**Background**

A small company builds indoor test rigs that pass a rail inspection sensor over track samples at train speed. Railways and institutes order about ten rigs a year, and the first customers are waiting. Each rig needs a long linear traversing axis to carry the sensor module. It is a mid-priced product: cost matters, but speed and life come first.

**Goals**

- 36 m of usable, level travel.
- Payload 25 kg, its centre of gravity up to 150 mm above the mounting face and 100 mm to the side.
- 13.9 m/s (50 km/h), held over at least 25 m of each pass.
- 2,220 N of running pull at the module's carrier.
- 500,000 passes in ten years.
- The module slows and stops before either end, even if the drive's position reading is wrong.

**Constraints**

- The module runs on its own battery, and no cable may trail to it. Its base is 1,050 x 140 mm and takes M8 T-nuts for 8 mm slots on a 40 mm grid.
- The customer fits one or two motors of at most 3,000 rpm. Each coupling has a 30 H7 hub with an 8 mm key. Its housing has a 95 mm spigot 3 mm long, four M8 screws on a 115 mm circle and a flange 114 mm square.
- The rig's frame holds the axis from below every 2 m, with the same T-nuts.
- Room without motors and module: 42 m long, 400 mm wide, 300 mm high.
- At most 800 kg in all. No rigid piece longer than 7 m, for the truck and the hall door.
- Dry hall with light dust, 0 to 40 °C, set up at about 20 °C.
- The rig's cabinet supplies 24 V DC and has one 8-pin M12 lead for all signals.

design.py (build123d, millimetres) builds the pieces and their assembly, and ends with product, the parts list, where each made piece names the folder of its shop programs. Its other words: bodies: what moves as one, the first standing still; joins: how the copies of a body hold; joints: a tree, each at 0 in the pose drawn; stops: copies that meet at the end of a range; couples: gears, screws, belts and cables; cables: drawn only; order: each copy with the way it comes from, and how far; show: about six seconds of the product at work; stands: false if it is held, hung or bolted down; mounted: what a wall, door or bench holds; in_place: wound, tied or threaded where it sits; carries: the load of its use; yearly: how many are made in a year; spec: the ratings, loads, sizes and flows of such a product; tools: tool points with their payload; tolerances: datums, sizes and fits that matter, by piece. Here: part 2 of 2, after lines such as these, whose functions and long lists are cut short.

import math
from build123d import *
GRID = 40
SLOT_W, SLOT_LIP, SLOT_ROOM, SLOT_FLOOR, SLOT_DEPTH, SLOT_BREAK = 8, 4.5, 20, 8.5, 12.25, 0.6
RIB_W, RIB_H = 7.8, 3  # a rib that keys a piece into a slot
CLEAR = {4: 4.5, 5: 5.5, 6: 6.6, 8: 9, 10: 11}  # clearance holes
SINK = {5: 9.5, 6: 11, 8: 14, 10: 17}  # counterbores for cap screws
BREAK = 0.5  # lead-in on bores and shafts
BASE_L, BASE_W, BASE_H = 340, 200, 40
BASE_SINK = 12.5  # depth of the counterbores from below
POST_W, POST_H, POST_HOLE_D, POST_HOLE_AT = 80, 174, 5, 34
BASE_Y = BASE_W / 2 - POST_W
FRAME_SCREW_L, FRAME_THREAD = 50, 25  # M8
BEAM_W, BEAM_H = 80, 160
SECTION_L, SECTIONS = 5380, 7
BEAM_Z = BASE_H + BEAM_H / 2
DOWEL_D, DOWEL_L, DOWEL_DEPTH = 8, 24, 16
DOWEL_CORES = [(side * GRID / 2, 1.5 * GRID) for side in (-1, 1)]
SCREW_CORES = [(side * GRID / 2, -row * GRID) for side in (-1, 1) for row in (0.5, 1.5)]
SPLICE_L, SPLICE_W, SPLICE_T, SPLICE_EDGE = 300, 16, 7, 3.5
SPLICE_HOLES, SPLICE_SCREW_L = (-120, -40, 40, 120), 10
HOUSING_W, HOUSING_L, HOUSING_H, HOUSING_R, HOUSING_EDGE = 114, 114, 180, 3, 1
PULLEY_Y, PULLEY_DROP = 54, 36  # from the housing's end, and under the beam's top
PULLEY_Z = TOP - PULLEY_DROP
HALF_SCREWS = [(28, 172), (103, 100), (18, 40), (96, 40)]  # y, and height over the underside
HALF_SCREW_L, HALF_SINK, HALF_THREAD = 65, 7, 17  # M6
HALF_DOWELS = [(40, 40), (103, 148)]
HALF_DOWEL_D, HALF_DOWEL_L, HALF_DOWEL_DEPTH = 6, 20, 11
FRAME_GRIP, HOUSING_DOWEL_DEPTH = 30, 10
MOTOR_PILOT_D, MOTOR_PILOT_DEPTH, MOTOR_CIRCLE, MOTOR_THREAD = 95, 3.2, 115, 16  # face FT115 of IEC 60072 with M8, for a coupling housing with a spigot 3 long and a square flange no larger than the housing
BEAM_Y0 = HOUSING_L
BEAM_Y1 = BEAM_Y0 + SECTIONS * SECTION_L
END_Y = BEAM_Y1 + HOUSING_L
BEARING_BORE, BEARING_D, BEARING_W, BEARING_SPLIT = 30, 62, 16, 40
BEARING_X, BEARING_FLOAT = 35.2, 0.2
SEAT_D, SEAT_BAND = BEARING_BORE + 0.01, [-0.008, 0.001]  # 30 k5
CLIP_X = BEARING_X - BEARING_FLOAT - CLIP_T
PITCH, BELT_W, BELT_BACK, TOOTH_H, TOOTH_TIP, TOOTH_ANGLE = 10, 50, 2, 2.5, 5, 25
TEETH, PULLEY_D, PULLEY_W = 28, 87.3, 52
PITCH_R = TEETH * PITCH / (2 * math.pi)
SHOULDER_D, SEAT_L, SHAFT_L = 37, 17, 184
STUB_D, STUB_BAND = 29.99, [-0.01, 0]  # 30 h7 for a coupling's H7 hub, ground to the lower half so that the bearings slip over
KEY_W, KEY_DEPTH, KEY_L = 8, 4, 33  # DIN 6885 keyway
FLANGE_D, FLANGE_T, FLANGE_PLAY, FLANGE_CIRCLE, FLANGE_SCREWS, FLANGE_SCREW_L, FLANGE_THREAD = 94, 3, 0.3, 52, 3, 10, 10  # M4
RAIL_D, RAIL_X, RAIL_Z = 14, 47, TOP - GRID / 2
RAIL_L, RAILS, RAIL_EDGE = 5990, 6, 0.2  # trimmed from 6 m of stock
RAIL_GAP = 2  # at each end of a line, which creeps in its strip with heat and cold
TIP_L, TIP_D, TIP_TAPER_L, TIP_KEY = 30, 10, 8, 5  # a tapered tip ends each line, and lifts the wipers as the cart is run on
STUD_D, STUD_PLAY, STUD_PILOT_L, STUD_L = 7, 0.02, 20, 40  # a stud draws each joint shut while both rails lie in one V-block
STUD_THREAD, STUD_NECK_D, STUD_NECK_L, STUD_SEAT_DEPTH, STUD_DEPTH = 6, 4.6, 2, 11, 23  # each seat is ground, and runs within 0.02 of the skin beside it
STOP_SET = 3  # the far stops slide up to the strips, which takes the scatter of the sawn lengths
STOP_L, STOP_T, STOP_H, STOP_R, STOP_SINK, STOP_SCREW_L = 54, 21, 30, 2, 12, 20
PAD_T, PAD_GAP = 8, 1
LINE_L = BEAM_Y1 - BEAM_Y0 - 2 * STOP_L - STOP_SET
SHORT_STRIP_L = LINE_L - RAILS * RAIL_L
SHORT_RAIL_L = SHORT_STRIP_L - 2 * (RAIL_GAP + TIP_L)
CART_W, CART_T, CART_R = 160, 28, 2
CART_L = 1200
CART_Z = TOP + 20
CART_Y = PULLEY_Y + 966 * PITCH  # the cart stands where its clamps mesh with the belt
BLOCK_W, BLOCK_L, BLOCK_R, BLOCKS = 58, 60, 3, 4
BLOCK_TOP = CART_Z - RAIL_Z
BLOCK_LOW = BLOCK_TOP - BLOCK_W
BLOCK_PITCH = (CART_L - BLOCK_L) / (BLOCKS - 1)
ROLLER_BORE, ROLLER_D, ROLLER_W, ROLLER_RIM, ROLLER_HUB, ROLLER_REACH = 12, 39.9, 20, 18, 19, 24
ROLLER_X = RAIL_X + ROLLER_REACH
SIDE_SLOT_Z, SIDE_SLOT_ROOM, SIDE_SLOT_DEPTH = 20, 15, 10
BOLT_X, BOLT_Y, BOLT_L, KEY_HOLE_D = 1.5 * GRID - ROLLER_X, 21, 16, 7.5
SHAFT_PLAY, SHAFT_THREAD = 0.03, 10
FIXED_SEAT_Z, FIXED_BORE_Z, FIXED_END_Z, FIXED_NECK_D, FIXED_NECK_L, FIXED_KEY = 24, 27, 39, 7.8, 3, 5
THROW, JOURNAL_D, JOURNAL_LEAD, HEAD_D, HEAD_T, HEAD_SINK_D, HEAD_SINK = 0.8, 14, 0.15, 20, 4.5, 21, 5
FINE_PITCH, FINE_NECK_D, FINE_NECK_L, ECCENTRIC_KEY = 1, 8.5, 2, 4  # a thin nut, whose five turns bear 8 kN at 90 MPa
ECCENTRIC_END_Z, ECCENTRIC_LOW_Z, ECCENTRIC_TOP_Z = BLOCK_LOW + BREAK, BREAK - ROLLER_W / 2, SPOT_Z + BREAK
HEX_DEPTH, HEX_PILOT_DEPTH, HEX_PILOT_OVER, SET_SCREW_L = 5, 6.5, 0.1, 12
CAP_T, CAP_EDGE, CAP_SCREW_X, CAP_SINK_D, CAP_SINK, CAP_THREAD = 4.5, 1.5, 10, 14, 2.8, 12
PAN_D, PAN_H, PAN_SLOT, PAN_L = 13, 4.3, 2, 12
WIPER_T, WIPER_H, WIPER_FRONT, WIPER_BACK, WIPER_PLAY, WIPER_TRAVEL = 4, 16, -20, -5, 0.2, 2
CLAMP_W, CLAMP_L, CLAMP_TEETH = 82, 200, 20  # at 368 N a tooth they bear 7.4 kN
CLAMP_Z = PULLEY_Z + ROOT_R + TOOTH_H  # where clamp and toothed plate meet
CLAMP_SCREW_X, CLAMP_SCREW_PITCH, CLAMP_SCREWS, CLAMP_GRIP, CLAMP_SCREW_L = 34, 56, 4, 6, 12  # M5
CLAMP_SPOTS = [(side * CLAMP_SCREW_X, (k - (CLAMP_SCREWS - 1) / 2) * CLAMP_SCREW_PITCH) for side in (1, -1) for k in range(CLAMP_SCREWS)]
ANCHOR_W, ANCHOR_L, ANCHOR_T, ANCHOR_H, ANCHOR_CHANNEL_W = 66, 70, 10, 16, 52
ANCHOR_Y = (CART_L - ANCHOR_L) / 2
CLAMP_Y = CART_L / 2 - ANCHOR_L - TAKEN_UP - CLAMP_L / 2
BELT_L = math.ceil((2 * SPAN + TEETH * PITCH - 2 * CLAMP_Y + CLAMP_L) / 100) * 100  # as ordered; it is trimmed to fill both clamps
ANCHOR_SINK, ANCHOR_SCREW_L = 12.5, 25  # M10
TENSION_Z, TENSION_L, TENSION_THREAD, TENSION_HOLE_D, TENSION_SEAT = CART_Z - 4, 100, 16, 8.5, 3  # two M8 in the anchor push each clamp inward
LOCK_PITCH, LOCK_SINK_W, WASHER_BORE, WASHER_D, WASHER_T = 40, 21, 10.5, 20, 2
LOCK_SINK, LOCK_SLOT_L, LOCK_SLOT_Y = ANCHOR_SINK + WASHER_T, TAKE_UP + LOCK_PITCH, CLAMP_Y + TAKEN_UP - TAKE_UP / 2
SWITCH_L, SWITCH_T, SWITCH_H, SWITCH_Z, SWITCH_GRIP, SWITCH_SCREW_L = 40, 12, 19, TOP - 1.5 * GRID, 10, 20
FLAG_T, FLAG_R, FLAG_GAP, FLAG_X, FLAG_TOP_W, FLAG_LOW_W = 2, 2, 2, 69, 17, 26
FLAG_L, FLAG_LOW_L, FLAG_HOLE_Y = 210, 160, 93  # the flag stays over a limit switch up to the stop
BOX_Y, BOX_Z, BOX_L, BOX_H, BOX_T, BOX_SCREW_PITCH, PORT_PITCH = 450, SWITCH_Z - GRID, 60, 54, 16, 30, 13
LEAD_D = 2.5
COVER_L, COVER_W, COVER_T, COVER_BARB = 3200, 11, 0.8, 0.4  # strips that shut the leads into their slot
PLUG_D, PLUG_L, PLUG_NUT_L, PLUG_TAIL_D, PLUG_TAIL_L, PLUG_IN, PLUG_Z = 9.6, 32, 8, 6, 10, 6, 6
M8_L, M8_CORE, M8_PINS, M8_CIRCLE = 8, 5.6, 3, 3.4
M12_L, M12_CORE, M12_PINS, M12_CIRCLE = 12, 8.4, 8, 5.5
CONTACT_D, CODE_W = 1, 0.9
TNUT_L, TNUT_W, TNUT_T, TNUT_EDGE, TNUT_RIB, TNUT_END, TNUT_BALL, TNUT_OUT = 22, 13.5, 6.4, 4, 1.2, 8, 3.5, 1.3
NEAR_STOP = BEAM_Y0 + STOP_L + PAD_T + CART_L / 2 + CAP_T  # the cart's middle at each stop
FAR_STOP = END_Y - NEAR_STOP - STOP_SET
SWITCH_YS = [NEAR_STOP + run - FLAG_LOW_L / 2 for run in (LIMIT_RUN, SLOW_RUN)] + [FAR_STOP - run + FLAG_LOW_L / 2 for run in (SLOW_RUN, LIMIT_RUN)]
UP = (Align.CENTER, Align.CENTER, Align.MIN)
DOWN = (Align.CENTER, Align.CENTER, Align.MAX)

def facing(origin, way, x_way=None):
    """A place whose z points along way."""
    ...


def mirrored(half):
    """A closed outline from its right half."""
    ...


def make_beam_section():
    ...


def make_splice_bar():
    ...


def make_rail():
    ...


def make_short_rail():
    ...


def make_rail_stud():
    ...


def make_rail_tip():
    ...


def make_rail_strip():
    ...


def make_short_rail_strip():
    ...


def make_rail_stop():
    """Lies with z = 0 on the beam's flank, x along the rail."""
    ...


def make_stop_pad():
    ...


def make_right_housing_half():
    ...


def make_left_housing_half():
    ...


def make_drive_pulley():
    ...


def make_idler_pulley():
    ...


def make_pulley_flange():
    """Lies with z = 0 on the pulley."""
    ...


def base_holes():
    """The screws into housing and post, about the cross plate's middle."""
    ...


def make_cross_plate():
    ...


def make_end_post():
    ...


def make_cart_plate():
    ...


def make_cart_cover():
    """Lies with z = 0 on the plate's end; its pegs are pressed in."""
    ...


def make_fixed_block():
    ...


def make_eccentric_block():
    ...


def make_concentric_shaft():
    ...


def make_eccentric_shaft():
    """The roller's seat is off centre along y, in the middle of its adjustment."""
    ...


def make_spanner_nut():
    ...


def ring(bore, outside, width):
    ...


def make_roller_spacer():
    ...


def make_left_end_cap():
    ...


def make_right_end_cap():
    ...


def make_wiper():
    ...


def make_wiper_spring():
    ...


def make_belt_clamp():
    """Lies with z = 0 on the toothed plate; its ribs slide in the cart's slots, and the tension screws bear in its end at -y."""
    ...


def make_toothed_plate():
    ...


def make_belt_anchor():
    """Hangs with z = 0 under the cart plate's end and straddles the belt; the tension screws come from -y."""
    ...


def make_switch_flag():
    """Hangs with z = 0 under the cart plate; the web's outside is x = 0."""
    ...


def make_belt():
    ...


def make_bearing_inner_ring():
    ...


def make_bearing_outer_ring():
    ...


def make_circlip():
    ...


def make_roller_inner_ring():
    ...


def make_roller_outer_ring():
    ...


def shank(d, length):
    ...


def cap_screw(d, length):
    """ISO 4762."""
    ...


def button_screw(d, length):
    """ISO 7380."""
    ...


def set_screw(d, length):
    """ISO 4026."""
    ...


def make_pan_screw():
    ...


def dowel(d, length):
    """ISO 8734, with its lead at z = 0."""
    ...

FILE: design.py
def slot_nut(d):
    """Its shoulders bear under the slot's lips at z = 0; the slot runs along x."""
    low = TNUT_W / 2 - (TNUT_T - TNUT_EDGE)
    with BuildPart() as nut:
        with BuildSketch(Plane.YZ.offset(-TNUT_END)):
            Polygon(*mirrored([(low, -TNUT_T), (TNUT_W / 2, -TNUT_EDGE), (TNUT_W / 2, 0), (RIB_W / 2, 0), (RIB_W / 2, TNUT_RIB)]), align=None)
        extrude(amount=TNUT_L)
        with Locations((TNUT_L - TNUT_END - TNUT_BALL / 2 - 0.6, 0, TNUT_BALL / 2 - TNUT_T - TNUT_OUT)):
            Sphere(TNUT_BALL / 2)
        Hole(d / 2)
    return nut.part


def pin_connector(d, length, core, pins, circle):
    """A threaded shell on z = 0, with its pins and the key of its coding."""
    with BuildPart() as shell:
        Cylinder(d / 2, length, align=UP)
        chamfer(shell.edges().sort_by(Axis.Z)[-1], BREAK)
        with Locations((0, 0, length)):
            Hole(core / 2, length - 1)
        with PolarLocations(circle / 2, pins):
            Cylinder(CONTACT_D / 2, length - 1, align=UP)
        with Locations((-core / 2, 0)):
            Box(CODE_W, CODE_W, length - 1, align=UP)
    return shell.part


def make_switch():
    """Lies with z = 0 on the flank, x along the beam; its connector looks toward the drive end."""
    with BuildPart() as switch:
        Box(SWITCH_L, SWITCH_H, SWITCH_T, align=UP)
        chamfer(switch.edges().filter_by(Axis.Z), 1)
        Box(SWITCH_L, RIB_W, RIB_H, align=DOWN)
        with Locations((0, 0, SWITCH_T)):
            CounterBoreHole(CLEAR[5] / 2, SINK[5] / 2, SWITCH_T - SWITCH_GRIP)
        with Locations(facing((-SWITCH_L / 2, 0, PLUG_Z), (-1, 0, 0), (0, 0, 1))):
            add(pin_connector(8, M8_L, M8_CORE, M8_PINS, M8_CIRCLE))
    return switch.part


def port_rows():
    return [(k - (len(SWITCH_YS) - 1) / 2) * PORT_PITCH for k in range(len(SWITCH_YS))]


def make_distribution_box():
    """Lies with z = 0 on the flank, x along the beam; its ports look toward the switches, its pins toward the drive end."""
    with BuildPart() as box:
        Box(BOX_L, BOX_H, BOX_T, align=UP)
        fillet(box.edges().filter_by(Axis.Z), 2)
        with Locations((0, 0, BOX_T)), GridLocations(BOX_SCREW_PITCH, 0, 2, 1):
            CounterBoreHole(CLEAR[5] / 2, SINK[5] / 2, BOX_T - SWITCH_GRIP)
        with Locations(*[facing((BOX_L / 2, row, PLUG_Z), (1, 0, 0)) for row in port_rows()]):
            Hole(8 / 2, M8_L)
        with Locations(facing((-BOX_L / 2, 0, BOX_T / 2), (-1, 0, 0), (0, 0, 1))):
            add(pin_connector(12, M12_L, M12_CORE, M12_PINS, M12_CIRCLE))
    return box.part


def plug(male):
    """A moulded M8 plug with its nut on z = 0; its contacts are left out"""
    with BuildPart() as body:
        Cylinder(PLUG_D / 2, PLUG_NUT_L, align=UP)
        chamfer(body.edges().filter_by(GeomType.CIRCLE), BREAK)
        Cylinder(PLUG_D / 2 - BREAK, PLUG_L - PLUG_TAIL_L, align=UP)
        with Locations((0, 0, PLUG_L - PLUG_TAIL_L)):
            Cone(PLUG_D / 2 - BREAK, PLUG_TAIL_D / 2, PLUG_TAIL_L, align=UP)
        if male:
            add(shank(8, PLUG_IN))
        else:
            Cylinder(8 / 2, PLUG_IN, align=UP, mode=Mode.SUBTRACT)
    return body.part


def make_slot_cover():
    """Lies with z = 0 on the flank, x along the beam; its legs snap behind the slot's lips."""
    leg, tip = RIB_W / 2, SLOT_LIP + 2 * COVER_T
    half = [(leg - COVER_T, 0), (leg - COVER_T, -tip), (leg - COVER_BARB, -tip), (SLOT_W / 2 + COVER_BARB, -SLOT_LIP - COVER_BARB), (SLOT_W / 2 + COVER_BARB, -SLOT_LIP),
            (leg, -SLOT_LIP), (leg, 0), (COVER_W / 2, 0), (COVER_W / 2 - COVER_BARB, COVER_T)]
    with BuildPart() as cover:
        with BuildSketch(Plane.YZ):
            Polygon(*mirrored(half), align=None)
        extrude(amount=COVER_L / 2, both=True)
    return cover.part


# Places

SIDES = (1, -1)
ENDS = [Pos(0, 0, BASE_H), Pos(0, END_Y, BASE_H) * Rot(Z=180)]  # the drive housing, and the same housing at the idler end
AXLES = [facing((0, y, PULLEY_Z), (1, 0, 0), (0, 0, 1)) for y in (PULLEY_Y, END_Y - PULLEY_Y)]
AXLE_SIDES = [axle * Rot(X=turn) for axle in AXLES for turn in (0, 180)]
JOINT_YS = [BEAM_Y0 + k * SECTION_L for k in range(1, SECTIONS)]
SPLICES = [facing((side * GRID / 2, y, BEAM_Z + way * (BEAM_H / 2 - SLOT_LIP)), (0, 0, way), (1, 0, 0)) for y in JOINT_YS for way in SIDES for side in SIDES]
LINE_Y = BEAM_Y0 + STOP_L
# The short lengths lie at opposite ends, so that no two joints of rails, strips or beam meet
RAIL_ENDS = (LINE_Y + RAIL_GAP + TIP_L, LINE_Y + LINE_L - RAIL_GAP - TIP_L)
RAIL_YS = {1: RAIL_ENDS[0], -1: RAIL_ENDS[0] + SHORT_RAIL_L}
SHORT_RAIL_YS = {1: RAIL_ENDS[1] - SHORT_RAIL_L, -1: RAIL_ENDS[0]}
STRIP_YS = {1: LINE_Y + SHORT_STRIP_L, -1: LINE_Y}
SHORT_STRIP_YS = {1: LINE_Y, -1: LINE_Y + RAILS * RAIL_L}
CART = Pos(0, CART_Y, 0)
CART_ENDS = [CART, CART * Rot(Z=180)]
BLOCK_YS = [CART_Y + (k - (BLOCKS - 1) / 2) * BLOCK_PITCH for k in range(BLOCKS)]
FIXED = [Pos(ROLLER_X, y, RAIL_Z) for y in BLOCK_YS]
ECCENTRIC = [Pos(-ROLLER_X, y, RAIL_Z) * Rot(Z=180) for y in BLOCK_YS]
ALL_BLOCKS = FIXED + ECCENTRIC
ROLLERS = FIXED + [block * Pos(0, THROW) for block in ECCENTRIC]
BLOCK_ENDS = [(block, way) for block in ALL_BLOCKS for way in SIDES]
WIPER_Y = BLOCK_L / 2 - WIPER_T / 2 - WIPER_PLAY


def on_rail(side, y, way=1):
    return facing((side * RAIL_X, y, RAIL_Z), (0, way, 0), (side, 0, 0))


def on_flank(side, y, z):
    return facing((side * BEAM_W / 2, y, z), (side, 0, 0), (0, 1, 0))


STOPS = [on_flank(side, y, RAIL_Z) for y in (LINE_Y - STOP_L / 2, LINE_Y + LINE_L + STOP_L / 2) for side in SIDES]
PADS = [facing((side * RAIL_X, y, RAIL_Z), (0, -side, 0), (side, 0, 0)) for y in (LINE_Y + PAD_T / 2, LINE_Y + LINE_L - PAD_T / 2) for side in SIDES]
SWITCHES = [on_flank(-1, y, SWITCH_Z) for y in SWITCH_YS]
BOX = on_flank(-1, BOX_Y, BOX_Z)
FLANK_SCREWS = SWITCHES + [BOX * Pos(way * BOX_SCREW_PITCH / 2, 0) for way in SIDES]
PORT_ZS = [BOX_Z - row for row in port_rows()]
SWITCH_PLUG_RUN, LEAD_RUN = SWITCH_L / 2 + M8_L - PLUG_IN, 40  # a lead turns into the slot over two such runs
LEAD_ENTRIES = [y - SWITCH_PLUG_RUN - PLUG_L - 2 * LEAD_RUN for y in SWITCH_YS]
COVER_YS = [start + (k + 0.5) * (end - start) / count for start, end in zip(LEAD_ENTRIES, LEAD_ENTRIES[1:]) for count in [int((end - start) // COVER_L)] for k in range(count)]
FLAG_SCREWS = [facing((-1.5 * GRID, CART_Y + way * FLAG_HOLE_Y, CART_Z), (0, 0, -1), (0, 1, 0)) for way in SIDES]
BOLTS = [block * facing((BOLT_X, way * BOLT_Y, BLOCK_TOP), (0, 0, -1), (0, -way, 0)) for block, way in BLOCK_ENDS]
TENSIONERS = [end * facing((side * GRID / 2, TENSION_SEAT - CLAMP_Y - CLAMP_L / 2 - TENSION_L, TENSION_Z), (0, -1, 0), (1, 0, 0)) for end in CART_ENDS for side in SIDES]
LOCKS = [end * Pos(0, way * LOCK_PITCH / 2 - CLAMP_Y, CART_Z + CART_T - LOCK_SINK) for end in CART_ENDS for way in SIDES]

if __name__ == "__main__":
    beam, splice, splice_screw, beam_dowel = make_beam_section(), make_splice_bar(), set_screw(8, SPLICE_SCREW_L), dowel(DOWEL_D, DOWEL_L)
    long_rail, short_rail, stud, rail_tip = make_rail(), make_short_rail(), make_rail_stud(), make_rail_tip()
    long_strip, short_strip = make_rail_strip(), make_short_rail_strip()
    stop, pad, stop_screw, nut_m8, nut_m5 = make_rail_stop(), make_stop_pad(), cap_screw(8, STOP_SCREW_L), slot_nut(8), slot_nut(5)
    right_half, left_half = make_right_housing_half(), make_left_housing_half()
    half_dowel, half_screw, frame_screw = dowel(HALF_DOWEL_D, HALF_DOWEL_L), cap_screw(6, HALF_SCREW_L), cap_screw(8, FRAME_SCREW_L)
    outer_ring, inner_ring, circlip = make_bearing_outer_ring(), make_bearing_inner_ring(), make_circlip()
    flange, flange_screw = make_pulley_flange(), button_screw(4, FLANGE_SCREW_L)
    cover, fixed_block, eccentric_block = make_cart_cover(), make_fixed_block(), make_eccentric_block()
    concentric_shaft, eccentric_shaft, spanner_nut, spacer = make_concentric_shaft(), make_eccentric_shaft(), make_spanner_nut(), make_roller_spacer()
    roller, roller_hub, shaft_screw, block_screw = make_roller_outer_ring(), make_roller_inner_ring(), set_screw(6, SET_SCREW_L), button_screw(8, BOLT_L)
    left_cap, right_cap, pan_screw, wiper, spring = make_left_end_cap(), make_right_end_cap(), make_pan_screw(), make_wiper(), make_wiper_spring()
    clamp, toothed, anchor, washer = make_belt_clamp(), make_toothed_plate(), make_belt_anchor(), ring(WASHER_BORE, WASHER_D, WASHER_T)
    clamp_screw, tension_screw, anchor_screw = cap_screw(5, CLAMP_SCREW_L), set_screw(8, TENSION_L), cap_screw(10, ANCHOR_SCREW_L)
    switch, switch_screw, switch_plug, box_plug, slot_cover = make_switch(), cap_screw(5, SWITCH_SCREW_L), plug(False), plug(True), make_slot_cover()
    assembly = Compound(children=[
        *[Pos(0, y, BEAM_Z) * beam for y in [BEAM_Y0] + JOINT_YS],  # Beam section
        *[facing((x, y - DOWEL_L / 2, BEAM_Z + z), (0, 1, 0)) * beam_dowel for y in JOINT_YS for x, z in DOWEL_CORES],  # Beam dowel
        *[end * facing((x, HOUSING_L + DOWEL_DEPTH - 1, BEAM_H / 2 + z), (0, -1, 0)) * beam_dowel for end in ENDS for x, z in DOWEL_CORES],  # Beam dowel
        *[place * splice for place in SPLICES],  # Splice bar
        *[place * Pos(0, y, SLOT_LIP - SLOT_DEPTH + SPLICE_SCREW_L) * splice_screw for place in SPLICES for y in SPLICE_HOLES],  # Splice set screw
        *[on_rail(side, STRIP_YS[side] + k * RAIL_L) * long_strip for side in SIDES for k in range(RAILS)],  # Rail strip
        *[on_rail(side, SHORT_STRIP_YS[side]) * short_strip for side in SIDES],  # Short rail strip
        *[on_rail(side, RAIL_YS[side] + k * RAIL_L) * long_rail for side in SIDES for k in range(RAILS)],  # Rail
        *[on_rail(side, SHORT_RAIL_YS[side]) * short_rail for side in SIDES],  # Short rail
        *[on_rail(side, RAIL_YS[side] + (k + (side > 0)) * RAIL_L) * stud for side in SIDES for k in range(RAILS)],  # Rail stud
        *[on_rail(side, y, way) * rail_tip for side in SIDES for y, way in zip(RAIL_ENDS, SIDES)],  # Rail tip
        *[place * stop for place in STOPS],  # Rail stop
        *[place * pad for place in PADS],  # Stop pad
        *[place * Pos(Z=STOP_T - STOP_SINK) * stop_screw for place in STOPS],  # Stop screw
        *[place * Pos(Z=-SLOT_LIP) * nut_m8 for place in BOLTS + STOPS],  # Slot nut M8
        *[end * right_half for end in ENDS],  # Right housing half
        *[end * left_half for end in ENDS],  # Left housing half
        *[end * facing((-HALF_DOWEL_L / 2, y, z), (1, 0, 0)) * half_dowel for end in ENDS for y, z in HALF_DOWELS],  # Housing dowel
        *[end * facing((HOUSING_W / 2 - HALF_SINK, y, z), (1, 0, 0)) * half_screw for end in ENDS for y, z in HALF_SCREWS],  # Housing screw
        *[end * facing((x, HOUSING_L - FRAME_GRIP, BEAM_H / 2 + z), (0, -1, 0)) * frame_screw for end in ENDS for x, z in SCREW_CORES],  # Frame screw
        *[place * Pos(Z=BEARING_X) * outer_ring for place in AXLE_SIDES],  # Bearing outer ring
        *[place * Pos(Z=BEARING_X) * inner_ring for place in AXLE_SIDES],  # Bearing inner ring
        *[place * Pos(Z=CLIP_X) * circlip for place in AXLE_SIDES],  # Circlip
        AXLES[0] * make_drive_pulley(),  # Drive pulley-1
        AXLES[1] * make_idler_pulley(),  # Idler pulley-1
        *[place * Pos(Z=PULLEY_W / 2) * flange for place in AXLE_SIDES],  # Pulley flange
        *[place * Rot(Z=k * 360 / FLANGE_SCREWS) * Pos(FLANGE_CIRCLE / 2, 0, PULLEY_W / 2 + FLANGE_T) * flange_screw for place in AXLE_SIDES for k in range(FLANGE_SCREWS)],  # Flange screw
        Pos(0, PULLEY_Y, PULLEY_Z) * make_belt(),  # Belt-1
        Pos(0, BASE_Y, BASE_H / 2) * make_cross_plate(),  # Cross plate-1
        Pos(0, -POST_W / 2, BASE_H) * make_end_post(),  # End post-1
        *[facing((x, BASE_Y + y, BASE_SINK), (0, 0, -1)) * frame_screw for x, y in base_holes()],  # Frame screw
        CART * Pos(Z=CART_Z) * make_cart_plate(),  # Cart plate-1
        *[end * facing((0, -CART_L / 2, CART_Z), (0, -1, 0), (1, 0, 0)) * cover for end in CART_ENDS],  # Cart cover
        *[block * fixed_block for block in FIXED],  # Fixed block
        *[block * eccentric_block for block in ECCENTRIC],  # Eccentric block
        *[place * Pos(Z=SLOT_LIP) * block_screw for place in BOLTS],  # Block screw
        *[block * concentric_shaft for block in FIXED],  # Concentric shaft
        *[block * eccentric_shaft for block in ECCENTRIC],  # Eccentric shaft
        *[block * spanner_nut for block in ECCENTRIC],  # Spanner nut
        *[place * Pos(Z=ROLLER_W / 2) * spacer for place in ROLLERS],  # Roller spacer
        *[place * Pos(Z=-ROLLER_W / 2) * roller_hub for place in ROLLERS],  # Roller inner ring
        *[place * roller for place in ROLLERS],  # Track roller
        *[block * facing(((d - SHAFT_PLAY) / 2 + SET_SCREW_L, 0, SIDE_SLOT_Z), (1, 0, 0)) * shaft_screw for blocks, d in ((FIXED, ROLLER_BORE), (ECCENTRIC, JOURNAL_D)) for block in blocks],  # Shaft set screw
        *[block * Pos(0, BLOCK_L / 2) * left_cap for block in ALL_BLOCKS],  # Left end cap
        *[block * Pos(0, -BLOCK_L / 2) * right_cap for block in ALL_BLOCKS],  # Right end cap
        *[block * facing((CAP_SCREW_X, way * (BLOCK_L / 2 + CAP_T - CAP_SINK), SIDE_SLOT_Z), (0, way, 0)) * pan_screw for block, way in BLOCK_ENDS],  # End cap screw
        *[block * facing((0, way * WIPER_Y, 0), (0, 1, 0), (1, 0, 0)) * wiper for block, way in BLOCK_ENDS],  # Wiper
        *[block * facing((WIPER_BACK, way * WIPER_Y, 0), (1, 0, 0)) * spring for block, way in BLOCK_ENDS],  # Wiper spring
        *[end * Pos(0, -CLAMP_Y, CLAMP_Z) * clamp for end in CART_ENDS],  # Belt clamp
        *[end * Pos(0, -CLAMP_Y, CLAMP_Z) * toothed for end in CART_ENDS],  # Toothed plate
        *[end * Pos(x, y - CLAMP_Y, CLAMP_Z + CLAMP_GRIP) * clamp_screw for end in CART_ENDS for x, y in CLAMP_SPOTS],  # Clamp screw
        *[place * washer for place in LOCKS],  # Clamp washer
        *[place * Pos(Z=WASHER_T) * anchor_screw for place in LOCKS],  # Clamp bolt
        *[end * Pos(0, -ANCHOR_Y, CART_Z) * anchor for end in CART_ENDS],  # Belt anchor
        *[end * Pos(0, -ANCHOR_Y, CART_Z + CART_T - ANCHOR_SINK) * anchor_screw for end in CART_ENDS],  # Anchor screw
        *[place * tension_screw for place in TENSIONERS],  # Tension screw
        Pos(-FLAG_X, CART_Y, CART_Z) * make_switch_flag(),  # Switch flag-1
        *[place * Pos(Z=FLAG_T) * clamp_screw for place in FLAG_SCREWS],  # Flag screw
        *[place * Pos(Z=-SLOT_LIP) * nut_m5 for place in FLAG_SCREWS + FLANK_SCREWS],  # Slot nut M5
        *[place * switch for place in SWITCHES],  # Proximity switch
        *[place * Pos(Z=SWITCH_GRIP) * switch_screw for place in FLANK_SCREWS],  # Switch screw
        BOX * make_distribution_box(),  # Distribution box-1
        *[place * facing((-SWITCH_PLUG_RUN, 0, PLUG_Z), (-1, 0, 0)) * switch_plug for place in SWITCHES],  # Switch plug
        *[facing((-BEAM_W / 2 - PLUG_Z, BOX_Y + BOX_L / 2, z), (0, 1, 0)) * box_plug for z in PORT_ZS],  # Box plug
        *[on_flank(-1, y, BOX_Z) * slot_cover for y in COVER_YS],  # Slot cover
    ])


# The product

def copies(name, first, last=None):
    return [f"{name}-{k}" for k in range(first, (last or first) + 1)]


def put(names, way, travel):
    return {"put": names, "from": list(way), "travel": travel}


def made(name, material, finish, **more):
    return {name: {"folder": name.lower().replace(" ", "_"), "material": material, "finish": finish, **more}}


def thread(male, d, pitch, start, end):
    return [{"male": male, "d": d, "pitch": pitch, "from": [0, 0, start], "to": [0, 0, end]}]


EXTRUDED, PLATE = "aluminium 6063-T6", "aluminium 6061-T6"
BEARING = "deep groove ball bearing 6206-2RS, 30 x 62 x 16"
ROLLER = "grooved track roller LFR5201-14, double-row angular contact, 12 x 39.9 x 20, for a 14 mm rail"


def rail_threads(length):
    return thread(False, STUD_THREAD, 1, STUD_SEAT_DEPTH, STUD_DEPTH) + thread(False, STUD_THREAD, 1, length - STUD_SEAT_DEPTH, length - STUD_DEPTH)


def stud_thread(way):
    return thread(True, STUD_THREAD, 1, way * (STUD_PILOT_L / 2 + STUD_NECK_L), way * STUD_L / 2)


def thread_along(male, d, start, end, row, z):
    """The fine thread of a round connector that lies along x."""
    return {"male": male, "d": d, "pitch": 1, "from": [start, row, z], "to": [end, row, z]}


PIECES = {
    # The long profiles come anodised from the extruder, the rails hardened and chromed from the mill.
    **made("Beam section", EXTRUDED, "aluminium"),
    **made("Splice bar", "mild steel S235", "zinc steel"),
    **made("Rail strip", EXTRUDED, "aluminium"),
    **made("Short rail strip", EXTRUDED, "aluminium"),
    **made("Rail", "hardened shaft steel", "chrome", threads=rail_threads(RAIL_L)),
    **made("Short rail", "hardened shaft steel", "chrome", threads=rail_threads(SHORT_RAIL_L)),
    **made("Rail stud", "alloy steel 42CrMo4", "blackened steel", threads=stud_thread(1) + stud_thread(-1)),
    **made("Rail tip", "stainless steel 303", "stainless steel", threads=stud_thread(1)),
    **made("Rail stop", PLATE, "black anodised aluminium"),
    **made("Stop pad", "rubber NBR", "black rubber"),
    **made("Right housing half", PLATE, "black anodised aluminium"),
    **made("Left housing half", PLATE, "black anodised aluminium"),
    **made("Drive pulley", "steel C45", "nickel"),
    **made("Idler pulley", "steel C45", "nickel"),
    **made("Pulley flange", "stainless steel 304", "stainless steel"),
    **made("Cross plate", EXTRUDED, "aluminium"),
    **made("End post", EXTRUDED, "aluminium"),
    **made("Cart plate", EXTRUDED, "aluminium"),
    **made("Cart cover", "acetal (POM)", "black plastic"),
    **made("Fixed block", EXTRUDED, "aluminium", threads=thread(False, SHAFT_THREAD, 1.5, FIXED_BORE_Z, BLOCK_TOP)),
    **made("Eccentric block", EXTRUDED, "aluminium"),
    **made("Concentric shaft", "alloy steel 42CrMo4", "blackened steel", threads=thread(True, SHAFT_THREAD, 1.5, FIXED_SEAT_Z + FIXED_NECK_L, FIXED_END_Z)),
    **made("Eccentric shaft", "alloy steel 42CrMo4", "blackened steel", threads=thread(True, SHAFT_THREAD, FINE_PITCH, ECCENTRIC_END_Z, ECCENTRIC_LOW_Z - FINE_NECK_L)),
    **made("Spanner nut", "steel C45", "blackened steel", threads=thread(False, SHAFT_THREAD, FINE_PITCH, BLOCK_LOW, -ROLLER_W / 2)),
    **made("Roller spacer", "steel C45", "blackened steel"),
    **made("Left end cap", "PA12", "black plastic"),
    **made("Right end cap", "PA12", "black plastic"),
    **made("Wiper", "felt", "yellow felt"),
    **made("Wiper spring", "stainless steel 304", "stainless steel"),
    **made("Belt clamp", "mild steel S235", "zinc steel"),
    **made("Toothed plate", "mild steel S235", "zinc steel"),
    **made("Belt anchor", "mild steel S235", "zinc steel"),
    **made("Switch flag", "steel DC01", "zinc steel"),
    "Belt": {"bought": f"timing belt AT10, 10 mm pitch, 50 wide, polyurethane on steel cords, open, {BELT_L / 1000} m, 7.5 kN working pull",
             "material": "TPU", "finish": "#f1ecee plastic", "grams": 21800, "flexible": True},
    "Bearing outer ring": {"bought": BEARING, "material": "bearing steel 100Cr6", "finish": "steel", "grams": 140},
    "Bearing inner ring": {"bought": BEARING, "material": "bearing steel 100Cr6", "finish": "steel", "grams": 60},
    "Circlip": {"bought": "bore circlip DIN 472 62 x 2, groove 65 x 2.15", "material": "spring steel", "finish": "blackened spring steel", "grams": 12, "flexible": True},
    "Track roller": {"bought": ROLLER, "material": "bearing steel 100Cr6", "finish": "steel", "grams": 75},
    "Roller inner ring": {"bought": ROLLER, "material": "bearing steel 100Cr6", "finish": "steel", "grams": 20},
    **{name: {"bought": f"hardened dowel pin {d} m6 x {length}, steel, ISO 8734", "material": "hardened steel, 60 HRC", "finish": "ground steel"}
       for name, d, length in (("Beam dowel", DOWEL_D, DOWEL_L), ("Housing dowel", HALF_DOWEL_D, HALF_DOWEL_L))},
    **{f"Slot nut M{d}": {"bought": f"T-slot nut for profile, slot 8, M{d}, drop-in with ball, steel", "material": "mild steel", "finish": "zinc steel",
                          "grams": grams, "threads": thread(False, d, pitch, TNUT_RIB, -TNUT_T)} for d, pitch, grams in ((8, 1.25, 12.6), (5, 0.8, 14.3))},
    # Medium thread lock goes on the splice screws, the rail studs and tips, and every thread of cart and pulleys.
    "Splice set screw": {"bought": f"ISO4026 M8x{SPLICE_SCREW_L}"},
    "Shaft set screw": {"bought": f"ISO4026 M6x{SET_SCREW_L}"},
    "Stop screw": {"bought": f"ISO4762 M8x{STOP_SCREW_L}"},
    "Housing screw": {"bought": f"ISO4762 M6x{HALF_SCREW_L}"},
    "Frame screw": {"bought": f"ISO4762 M8x{FRAME_SCREW_L}"},
    "Flange screw": {"bought": f"ISO7380 M4x{FLANGE_SCREW_L}"},
    "Block screw": {"bought": f"ISO7380 M8x{BOLT_L}"},
    "End cap screw": {"bought": f"slotted pan head screw M8 x {PAN_L}, head {PAN_D}", "material": "mild steel", "finish": "zinc steel", "threads": thread(True, 8, 1.25, 0, -PAN_L)},
    "Clamp screw": {"bought": f"ISO4762 M5x{CLAMP_SCREW_L}"},
    "Flag screw": {"bought": f"ISO4762 M5x{CLAMP_SCREW_L}"},
    "Switch screw": {"bought": f"ISO4762 M5x{SWITCH_SCREW_L}"},
    "Anchor screw": {"bought": f"ISO4762 M10x{ANCHOR_SCREW_L}"},
    "Clamp bolt": {"bought": f"ISO4762 M10x{ANCHOR_SCREW_L}"},
    "Clamp washer": {"bought": "ISO7089 M10"},
    "Tension screw": {"bought": f"long socket set screw DIN 913 M8 x {TENSION_L}, flat point, 45H", "material": "alloy steel 42CrMo4", "finish": "blackened steel",
                      "threads": thread(True, 8, 1.25, 0, -TENSION_L)},
    "Proximity switch": {"bought": "inductive proximity switch for slot 8, 4 mm range, 2 kHz, 24 V DC 200 mA PNP, normally closed, with M8 connector, 3 pins",
                         "material": "PBT-GF30", "finish": "black plastic", "grams": 18,
                         "threads": [thread_along(True, 8, -SWITCH_L / 2, -SWITCH_L / 2 - M8_L, 0, PLUG_Z)]},
    "Distribution box": {"bought": "passive sensor distribution box, potted, IP67, 24 V 2 A, four M8 sockets with 3 poles, male M12 A connector with 8 pins",
                         "material": "PBT-GF30", "finish": "black plastic", "grams": 80,
                         "threads": [thread_along(False, 8, BOX_L / 2, BOX_L / 2 - M8_L, row, PLUG_Z) for row in port_rows()]},
    "Switch plug": {"bought": "moulded cable connector M8 A, female, 3 poles, straight, 60 V, 3 A, on its sensor lead", "material": "TPU", "finish": "black plastic", "grams": 6,
                    "threads": thread(False, 8, 1, 0, PLUG_IN)},
    "Box plug": {"bought": "moulded cable plug M8 A, male, 3 pins, straight, 60 V, 3 A, on its sensor lead", "material": "TPU", "finish": "black plastic", "grams": 6,
                 "threads": thread(True, 8, 1, 0, -PLUG_IN)},
    "Slot cover": {"bought": f"snap-in cover strip for slot 8, PVC, from the roll, {COVER_L} long", "material": "PVC", "finish": "light grey plastic", "flexible": True},
}

ROLLER_COUNT = len(ROLLERS)
CART_COPIES = [copy for name, count in {
    "Cart plate": 1, "Cart cover": 2, "Fixed block": BLOCKS, "Eccentric block": BLOCKS, "Concentric shaft": BLOCKS, "Eccentric shaft": BLOCKS, "Spanner nut": BLOCKS,
    "Roller spacer": ROLLER_COUNT, "Roller inner ring": ROLLER_COUNT, "Shaft set screw": ROLLER_COUNT, "Left end cap": ROLLER_COUNT, "Right end cap": ROLLER_COUNT,
    "Block screw": len(BOLTS), "Slot nut M8": len(BOLTS), "End cap screw": len(BOLTS), "Wiper": len(BOLTS), "Wiper spring": len(BOLTS),
    "Belt clamp": 2, "Toothed plate": 2, "Clamp screw": 2 * len(CLAMP_SPOTS), "Clamp bolt": len(LOCKS), "Clamp washer": len(LOCKS),
    "Belt anchor": 2, "Anchor screw": 2, "Tension screw": len(TENSIONERS),
    "Switch flag": 1, "Flag screw": 2, "Slot nut M5": 2}.items() for copy in copies(name, 1, count)]
PULLEYS = ("Drive pulley-1", "Idler pulley-1")


def pulley_copies(k):
    return ([PULLEYS[k]] + copies("Bearing inner ring", 2 * k + 1, 2 * k + 2) + copies("Pulley flange", 2 * k + 1, 2 * k + 2)
            + copies("Flange screw", 2 * k * FLANGE_SCREWS + 1, (2 * k + 2) * FLANGE_SCREWS))


def lengths(name, first, start, length, count=1):
    """Copies that lie end to end along the beam, each with the y of its two ends."""
    return [(start + k * length, start + (k + 1) * length, f"{name}-{first + k}") for k in range(count)]


def overlapping(these, those):
    return [[this, that] for start, end, this in these for low, high, that in those if start < high and low < end]


BEAM_LINE = lengths("Beam section", 1, BEAM_Y0, SECTION_L, SECTIONS)
STRIP_LINES = [sorted(lengths("Rail strip", k * RAILS + 1, STRIP_YS[side], RAIL_L, RAILS) + lengths("Short rail strip", k + 1, SHORT_STRIP_YS[side], SHORT_STRIP_L))
               for k, side in enumerate(SIDES)]
RAIL_LINES = [sorted(lengths("Rail", k * RAILS + 1, RAIL_YS[side], RAIL_L, RAILS) + lengths("Short rail", k + 1, SHORT_RAIL_YS[side], SHORT_RAIL_L)
                     + lengths("Rail tip", 2 * k + 1, RAIL_ENDS[0] - TIP_L, TIP_L) + lengths("Rail tip", 2 * k + 2, RAIL_ENDS[1], TIP_L)) for k, side in enumerate(SIDES)]
COVER_LINE = [cover for k, y in enumerate(COVER_YS, 1) for cover in lengths("Slot cover", k, y - COVER_L / 2, COVER_L)]

def beam_steps():
    """Each section after the first takes its near dowel on the bench, and is pushed home by hand; the belt's pull keeps the joints shut."""
    steps = [{"put": ["Beam section-1"]}]
    for k in range(SECTIONS - 1):
        section = [{"put": [f"Beam section-{k + 2}"]}, put([f"Beam dowel-{2 * k + 2}"], (0, -1, 0), DOWEL_L)]
        steps += [put([f"Beam dowel-{2 * k + 1}"], (0, 1, 0), DOWEL_L),
                  put(copies("Splice bar", 4 * k + 1, 4 * k + 4), (0, 1, 0), SPLICE_L),
                  {"group": f"section {k + 2}", "steps": section}, put([f"@section {k + 2}"], (0, 1, 0), SPLICE_L),
                  put(copies("Splice set screw", 16 * k + 1, 16 * k + 8), (0, 0, 1), 20),
                  put(copies("Splice set screw", 16 * k + 9, 16 * k + 16), (0, 0, -1), 20)]
    return steps


def strip_steps(strips):
    """Feeds one line of strips in from both ends of the beam, its middle length first."""
    middle, steps = len(strips) // 2, []
    for k in [*range(middle, -1, -1), *range(middle + 1, len(strips))]:
        start, end, name = strips[k]
        steps.append(put([name], (0, -1, 0), end - BEAM_Y0) if k <= middle else put([name], (0, 1, 0), BEAM_Y1 - start))
    return steps


def rail_steps(k):
    """Line k is screwed together beside the beam, each joint in a V-block, then pressed into its strips a hand's width at a time, with a lever clamp."""
    near, first, *names, far = [name for _, _, name in RAIL_LINES[k]]
    steps = [{"put": [first]}, put([near], (0, -1, 0), STUD_L)]
    for n, name in enumerate(names, k * RAILS + 1):
        steps += [put([f"Rail stud-{n}"], (0, 1, 0), STUD_L), put([name], (0, 1, 0), STUD_L)]
    steps.append(put([far], (0, 1, 0), STUD_L))
    return [{"group": f"rail line {k + 1}", "steps": steps}, put([f"@rail line {k + 1}"], (SIDES[k], 0, 0), 2 * RAIL_D)]


def block_steps(k):
    fixed = k <= BLOCKS
    side, n = (1, k) if fixed else (-1, k - BLOCKS)
    steps = [{"put": [f"{'Fixed' if fixed else 'Eccentric'} block-{n}"]}]
    steps += [put([f"Roller spacer-{k}"], (0, 0, -1), 35) if fixed else {"put": [f"Roller spacer-{k}"], "path": [[0, 0, -10], [-side * 45, 0, 0]]},
              put([f"Track roller-{k}", f"Roller inner ring-{k}"], (-side, 0, 0), 50)]
    if fixed:
        steps += [put([f"Concentric shaft-{n}"], (0, 0, -1), 60)]
    else:
        steps += [put([f"Eccentric shaft-{n}"], (0, 0, 1), 60), put([f"Spanner nut-{n}"], (0, 0, -1), 15)]
    steps += [put([f"Shaft set screw-{k}"], (side, 0, 0), 30)]
    for cap, copy, way in ((f"Left end cap-{k}", 2 * k - 1, side), (f"Right end cap-{k}", 2 * k, -side)):
        steps += [put([f"Block screw-{copy}"], (0, way, 0), 20), put([f"Slot nut M8-{copy}"], (0, 0, 1), 15),
                  {"group": f"wiper cap {copy}", "steps": [{"put": [cap]}, put([f"Wiper spring-{copy}"], (-side, 0, 0), 40), put([f"Wiper-{copy}"], (-side, 0, 0), 25)]},
                  put([f"@wiper cap {copy}"], (0, way, 0), 15), put([f"End cap screw-{copy}"], (0, way, 0), 20)]
    return {"group": f"roller block {k}", "steps": steps}


def cart_steps():
    steps = [{"put": ["Cart plate-1"]}, put(copies("Slot nut M5", 1), (0, 1, 0), CART_L), put(copies("Slot nut M5", 2), (0, -1, 0), CART_L),
             put(["Switch flag-1"], (0, 0, -1), 20), put(copies("Flag screw", 1, 2), (0, 0, -1), 20)]
    for first in (1, BLOCKS + 1):
        for k, way in ((first + 1, -1), (first, -1), (first + 2, 1), (first + 3, 1)):
            steps += [block_steps(k), put([f"@roller block {k}"], (0, way, 0), CART_L / 2)]
    steps += [put([f"Cart cover-{k}"], (0, way, 0), 15) for k, way in ((1, -1), (2, 1))]
    return {"group": "cart", "steps": steps}


def housing_steps(k):
    """Housing k, closed round its pulley; the idler housing is the drive housing turned about."""
    right = SIDES[k]
    steps = [{"put": [PULLEYS[k]]}]
    for n, way in ((2 * k + 1, 1), (2 * k + 2, -1)):
        steps += [put([f"Pulley flange-{n}"], (way, 0, 0), SHAFT_L / 2),
                  put(copies("Flange screw", (n - 1) * FLANGE_SCREWS + 1, n * FLANGE_SCREWS), (way, 0, 0), 15)]
    for half, way in (("Left", -right), ("Right", right)):
        n = 2 * k + 1 + SIDES.index(way)
        inside = [{"put": [f"{half} housing half-{k + 1}"]}, put([f"Bearing outer ring-{n}", f"Bearing inner ring-{n}"], (-way, 0, 0), 60), put([f"Circlip-{n}"], (-way, 0, 0), 40)]
        if half == "Left":
            inside.append(put(copies("Housing dowel", 2 * k + 1, 2 * k + 2), (-way, 0, 0), 15))
        steps += [{"group": f"{half} half {k + 1}", "steps": inside}, put([f"@{half} half {k + 1}"], (way, 0, 0), 100)]
    steps.append(put(copies("Housing screw", 4 * k + 1, 4 * k + 4), (right, 0, 0), 75))
    dowel_no = 2 * (SECTIONS - 1 + k) + 1
    steps.append(put([f"Beam dowel-{dowel_no}"], (0, right, 0), DOWEL_L))
    return [put([f"Beam dowel-{dowel_no + 1}"], (0, -right, 0), DOWEL_L), {"group": f"housing {k + 1}", "steps": steps},
            put([f"@housing {k + 1}"], (0, -right, 0), 50), put(copies("Frame screw", 4 * k + 1, 4 * k + 4), (0, -right, 0), 140)]


def stop_steps():
    steps = []
    for k, (way, side) in enumerate([(way, side) for way in (-1, 1) for side in SIDES], 1):
        steps += [put([f"Slot nut M8-{len(BOLTS) + k}"], (0, way, 0), STOP_L + STOP_SET),
                  {"group": f"stop {k}", "steps": [{"put": [f"Rail stop-{k}"]}, put([f"Stop pad-{k}"], (0, -way, 0), 10)]},
                  put([f"@stop {k}"], (0, way, 0), STOP_L + PAD_T + STOP_SET), put([f"Stop screw-{k}"], (side, 0, 0), 35)]
    return steps


def switch_steps():
    count = len(SWITCHES)
    nuts = [(k, place.position.Y) for k, place in enumerate(FLANK_SCREWS, len(FLAG_SCREWS) + 1)]
    nuts.sort(key=lambda nut: abs(nut[1] - END_Y / 2))
    steps = [put([f"Slot nut M5-{k}"], (0, -1, 0), y) if y < END_Y / 2 else put([f"Slot nut M5-{k}"], (0, 1, 0), END_Y - y) for k, y in nuts]
    return steps + [put(copies("Proximity switch", 1, count) + ["Distribution box-1"], (-1, 0, 0), 20), put(copies("Switch screw", 1, len(FLANK_SCREWS)), (-1, 0, 0), 30),
                    put(copies("Switch plug", 1, count), (0, -1, 0), 15), put(copies("Box plug", 1, count), (0, 1, 0), 15),
                    put(copies("Slot cover", 1, len(COVER_YS)), (-1, 0, 0), 15)]


def clamp_steps():
    steps, screws = [], len(CLAMP_SPOTS)
    for k, way in ((1, -1), (2, 1)):
        clamp = [{"put": [f"Toothed plate-{k}"]}, put([f"Belt clamp-{k}"], (0, 0, 1), 10), put(copies("Clamp screw", (k - 1) * screws + 1, k * screws), (0, 0, 1), 20)]
        steps += [{"group": f"clamp {k}", "steps": clamp}, put([f"@clamp {k}"], (0, way, 0), CART_L / 2 - CLAMP_Y + CLAMP_L),
                  put(copies("Clamp washer", 2 * k - 1, 2 * k), (0, 0, 1), 20), put(copies("Clamp bolt", 2 * k - 1, 2 * k), (0, 0, 1), 40),
                  put([f"Belt anchor-{k}"], (0, way, 0), ANCHOR_L + 10), put([f"Anchor screw-{k}"], (0, 0, 1), 40),
                  put(copies("Tension screw", 2 * k - 1, 2 * k), (0, way, 0), TENSION_L + 25)]
    return steps


def lead(k):
    """The lead of switch k, from plug to plug; all but the nearest lie side by side in the third slot, behind its cover."""
    outside, inside, lane = -BEAM_W / 2 - PLUG_Z, -BEAM_W / 2 + 2 * SLOT_LIP, BOX_Z + (2 - k) * (LEAD_D + 0.1)
    start, end = SWITCH_YS[k] - SWITCH_PLUG_RUN - PLUG_L, BOX_Y + BOX_L / 2 + PLUG_L
    way = [(outside, start - LEAD_RUN, lane), (inside, LEAD_ENTRIES[k], lane), (inside, end + 2 * LEAD_RUN, lane), (outside, end + LEAD_RUN, lane)] * (k > 0)
    return {"d": LEAD_D, "finish": "black rubber",
            "through": [["frame", list(point), [0, -1, 0]] for point in [(outside, start, SWITCH_Z), *way, (outside, end, PORT_ZS[k])]]}


def housing_tolerances(side):
    """Bearing seat and dowel holes are cut in one set-up, from the split face."""
    seat = [side * (BEARING_X + BEARING_W / 2), PULLEY_Y, PULLEY_Z - BASE_H]
    pilot = [side * (HOUSING_W - MOTOR_PILOT_DEPTH) / 2, PULLEY_Y, PULLEY_Z - BASE_H]
    dowels = [[side * HALF_DOWEL_DEPTH / 2, y, z] for y, z in HALF_DOWELS]
    return {"general": "ISO 2768-mK", "datums": [[0, PULLEY_Y, GRID], *dowels],
            "features": [{"at": seat, "d": BEARING_D, "size": "H7", "position": 0.03, "ra": 0.8}, *[{"at": at, "size": "H7", "position": 0.02} for at in dowels],
                         {"at": pilot, "d": MOTOR_PILOT_D, "size": "H8"}]}


def pulley_tolerances(keyed):
    """Bearing seats and stubs are ground in one holding, between centres."""
    rounds = [(SEAT_D, SEAT_BAND, BEARING_X + BEARING_W / 2)] + [(STUB_D, STUB_BAND, (SHAFT_L - KEY_L) / 2)] * keyed
    return {"general": "ISO 2768-mK", "features": [{"at": [-d / 2, 0, way * z], "size": band} for d, band, z in rounds for way in SIDES]}


DOWELLED = ([f"Beam section-{k + n}" for k in range(1, SECTIONS) for n in (0, 1)]
            + ["Left housing half-1", "Beam section-1", "Left housing half-2", f"Beam section-{SECTIONS}"])  # what each dowel is pressed into
RUNNING_PULL, TIGHT_STRAND = 2220, 5500  # N; the tight strand has pretension, warmth and running pull
TRAVEL = [NEAR_STOP - CART_Y, FAR_STOP - CART_Y]
FEED = TEETH * PITCH / 360  # mm of travel a degree of the pulley
product = {
    "name": "Belt-driven linear traversing axis, 36 m",
    "yearly": 10,
    "pieces": PIECES,
    "bodies": {"frame": [], "cart": CART_COPIES, "drive pulley": pulley_copies(0), "idler pulley": pulley_copies(1),
               **{f"roller {k}": [f"Track roller-{k}"] for k in range(1, ROLLER_COUNT + 1)}},
    "joins": [
        *[[f"Beam dowel-{k}", holder, "press"] for k, holder in enumerate(DOWELLED, 1)],
        *[[*pair, "press"] for strips in STRIP_LINES for pair in overlapping(strips, BEAM_LINE)],
        *[[*pair, "snap"] for rails, strips in zip(RAIL_LINES, STRIP_LINES) for pair in overlapping(rails, strips)],
        *[[*pair, "snap"] for pair in overlapping(COVER_LINE, BEAM_LINE)],
        *[[f"Stop pad-{k}", f"Rail stop-{k}", "glue"] for k in range(1, 5)],
        *[[f"Housing dowel-{k}", f"Left housing half-{(k + 1) // 2}", "press"] for k in range(1, 5)],
        *[[f"Bearing inner ring-{k}", PULLEYS[(k - 1) // 2], "press"] for k in range(1, 5)],
        *[[f"Cart cover-{k}", "Cart plate-1", "press"] for k in (1, 2)]],
    "joints": [
        {"name": "travel", "type": "slide", "on": "frame", "moves": "cart", "at": [0, CART_Y, RAIL_Z], "axis": [0, 1, 0], "range": TRAVEL},
        *[{"name": name, "type": "hinge", "on": "frame", "moves": name, "at": list(axle.position), "axis": [-1, 0, 0]} for name, axle in zip(("drive pulley", "idler pulley"), AXLES)],
        *[{"name": f"roller {k}", "type": "hinge", "on": "cart", "moves": f"roller {k}", "at": list(place.position), "axis": [0, 0, 1]} for k, place in enumerate(ROLLERS, 1)]],
    # The pads are for setting up, and can't stop a cart at speed.
    "stops": [{"joint": "travel", "at": TRAVEL[0], "between": ["Right end cap-1", "Stop pad-1"]},
              {"joint": "travel", "at": TRAVEL[1], "between": [f"Left end cap-{BLOCKS}", "Stop pad-3"]}],
    "couples": [
        {"follows": "travel", "drive": "drive pulley", "ratio": FEED, "between": ["Toothed plate-1", "Drive pulley-1"], "belt": "Belt-1"},
        {"follows": "idler pulley", "drive": "drive pulley", "ratio": 1, "between": ["Idler pulley-1", "Drive pulley-1"], "belt": "Belt-1"}],
    "tools": [{"on": "Cart plate-1", "at": [GRID / 2, CART_Y, CART_Z + CART_T], "payload_kg": 25}],
    # Supply: 24 V DC, 0.1 A, behind a quick 0.5 A fuse in the customer's cabinet, on pins 5 and 7 of the distribution box's M12 connector.
    # Near limit, home and slow-down, far slow-down and far limit each have a lead of 3 x 0.09 mm2 with a plug at both ends, and signal on pins 1 to 4.
    # Motor, brake, encoder, fuse and stop button are the customer's, with their own cables.
    "cables": [lead(k) for k in range(len(SWITCHES))],
    "order": [
        *beam_steps(),
        *[step for strips in STRIP_LINES for step in strip_steps(strips)],
        *rail_steps(0), *rail_steps(1),
        cart_steps(), put(["@cart"], (0, -1, 0), CART_Y + CART_L / 2),
        *stop_steps(), *switch_steps(), *housing_steps(0), *housing_steps(1),
        # A draw tape pulls the belt from feed slot to feed slot; each end is lifted into its pulley's teeth there, and wound out under the hood.
        *clamp_steps(), {"put": ["Belt-1"], "in_place": "threaded"},
        put(["Cross plate-1"], (0, 0, -1), 20), put(["End post-1"], (0, 0, 1), POST_H), put(copies("Frame screw", 9, 16), (0, 0, -1), 70)],
    "show": [{"move": {"drive pulley": travel / FEED}, "seconds": seconds} for travel, seconds in ((-8750, 1.5), (26600, 3.5), (0, 2.5))],
    "stands": False,
    "mounted": copies("Beam section", 1, SECTIONS),  # by their lower slots, every 2 m; fixed at the drive end, sliding elsewhere
    "tolerances": {"Right housing half": housing_tolerances(1), "Left housing half": housing_tolerances(-1),
                   "Drive pulley": pulley_tolerances(True), "Idler pulley": pulley_tolerances(False)},
    "carries": [{"on": ["Cart plate-1"], "newtons": 250}],
    "spec": {"grams": 713000,
             "size": [BASE_L, END_Y + POST_W, CART_Z + CART_T], "volts": 24,
             "work": [{"drive": "drive pulley", "by": "motor", "out": "travel", "travel": TEETH * PITCH, "newtons": RUNNING_PULL}],  # in one turn
             "loads": [{"joint": "drive pulley", "newton_metres": round(RUNNING_PULL * PITCH_R / 1000)},
                       {"on": "Toothed plate-1", "newtons": TIGHT_STRAND, "way": [0, -1, 0]}],
             "mates": [[f"{half} housing half-1", f"PCD {MOTOR_CIRCLE}"] for half in ("Right", "Left")]},
}
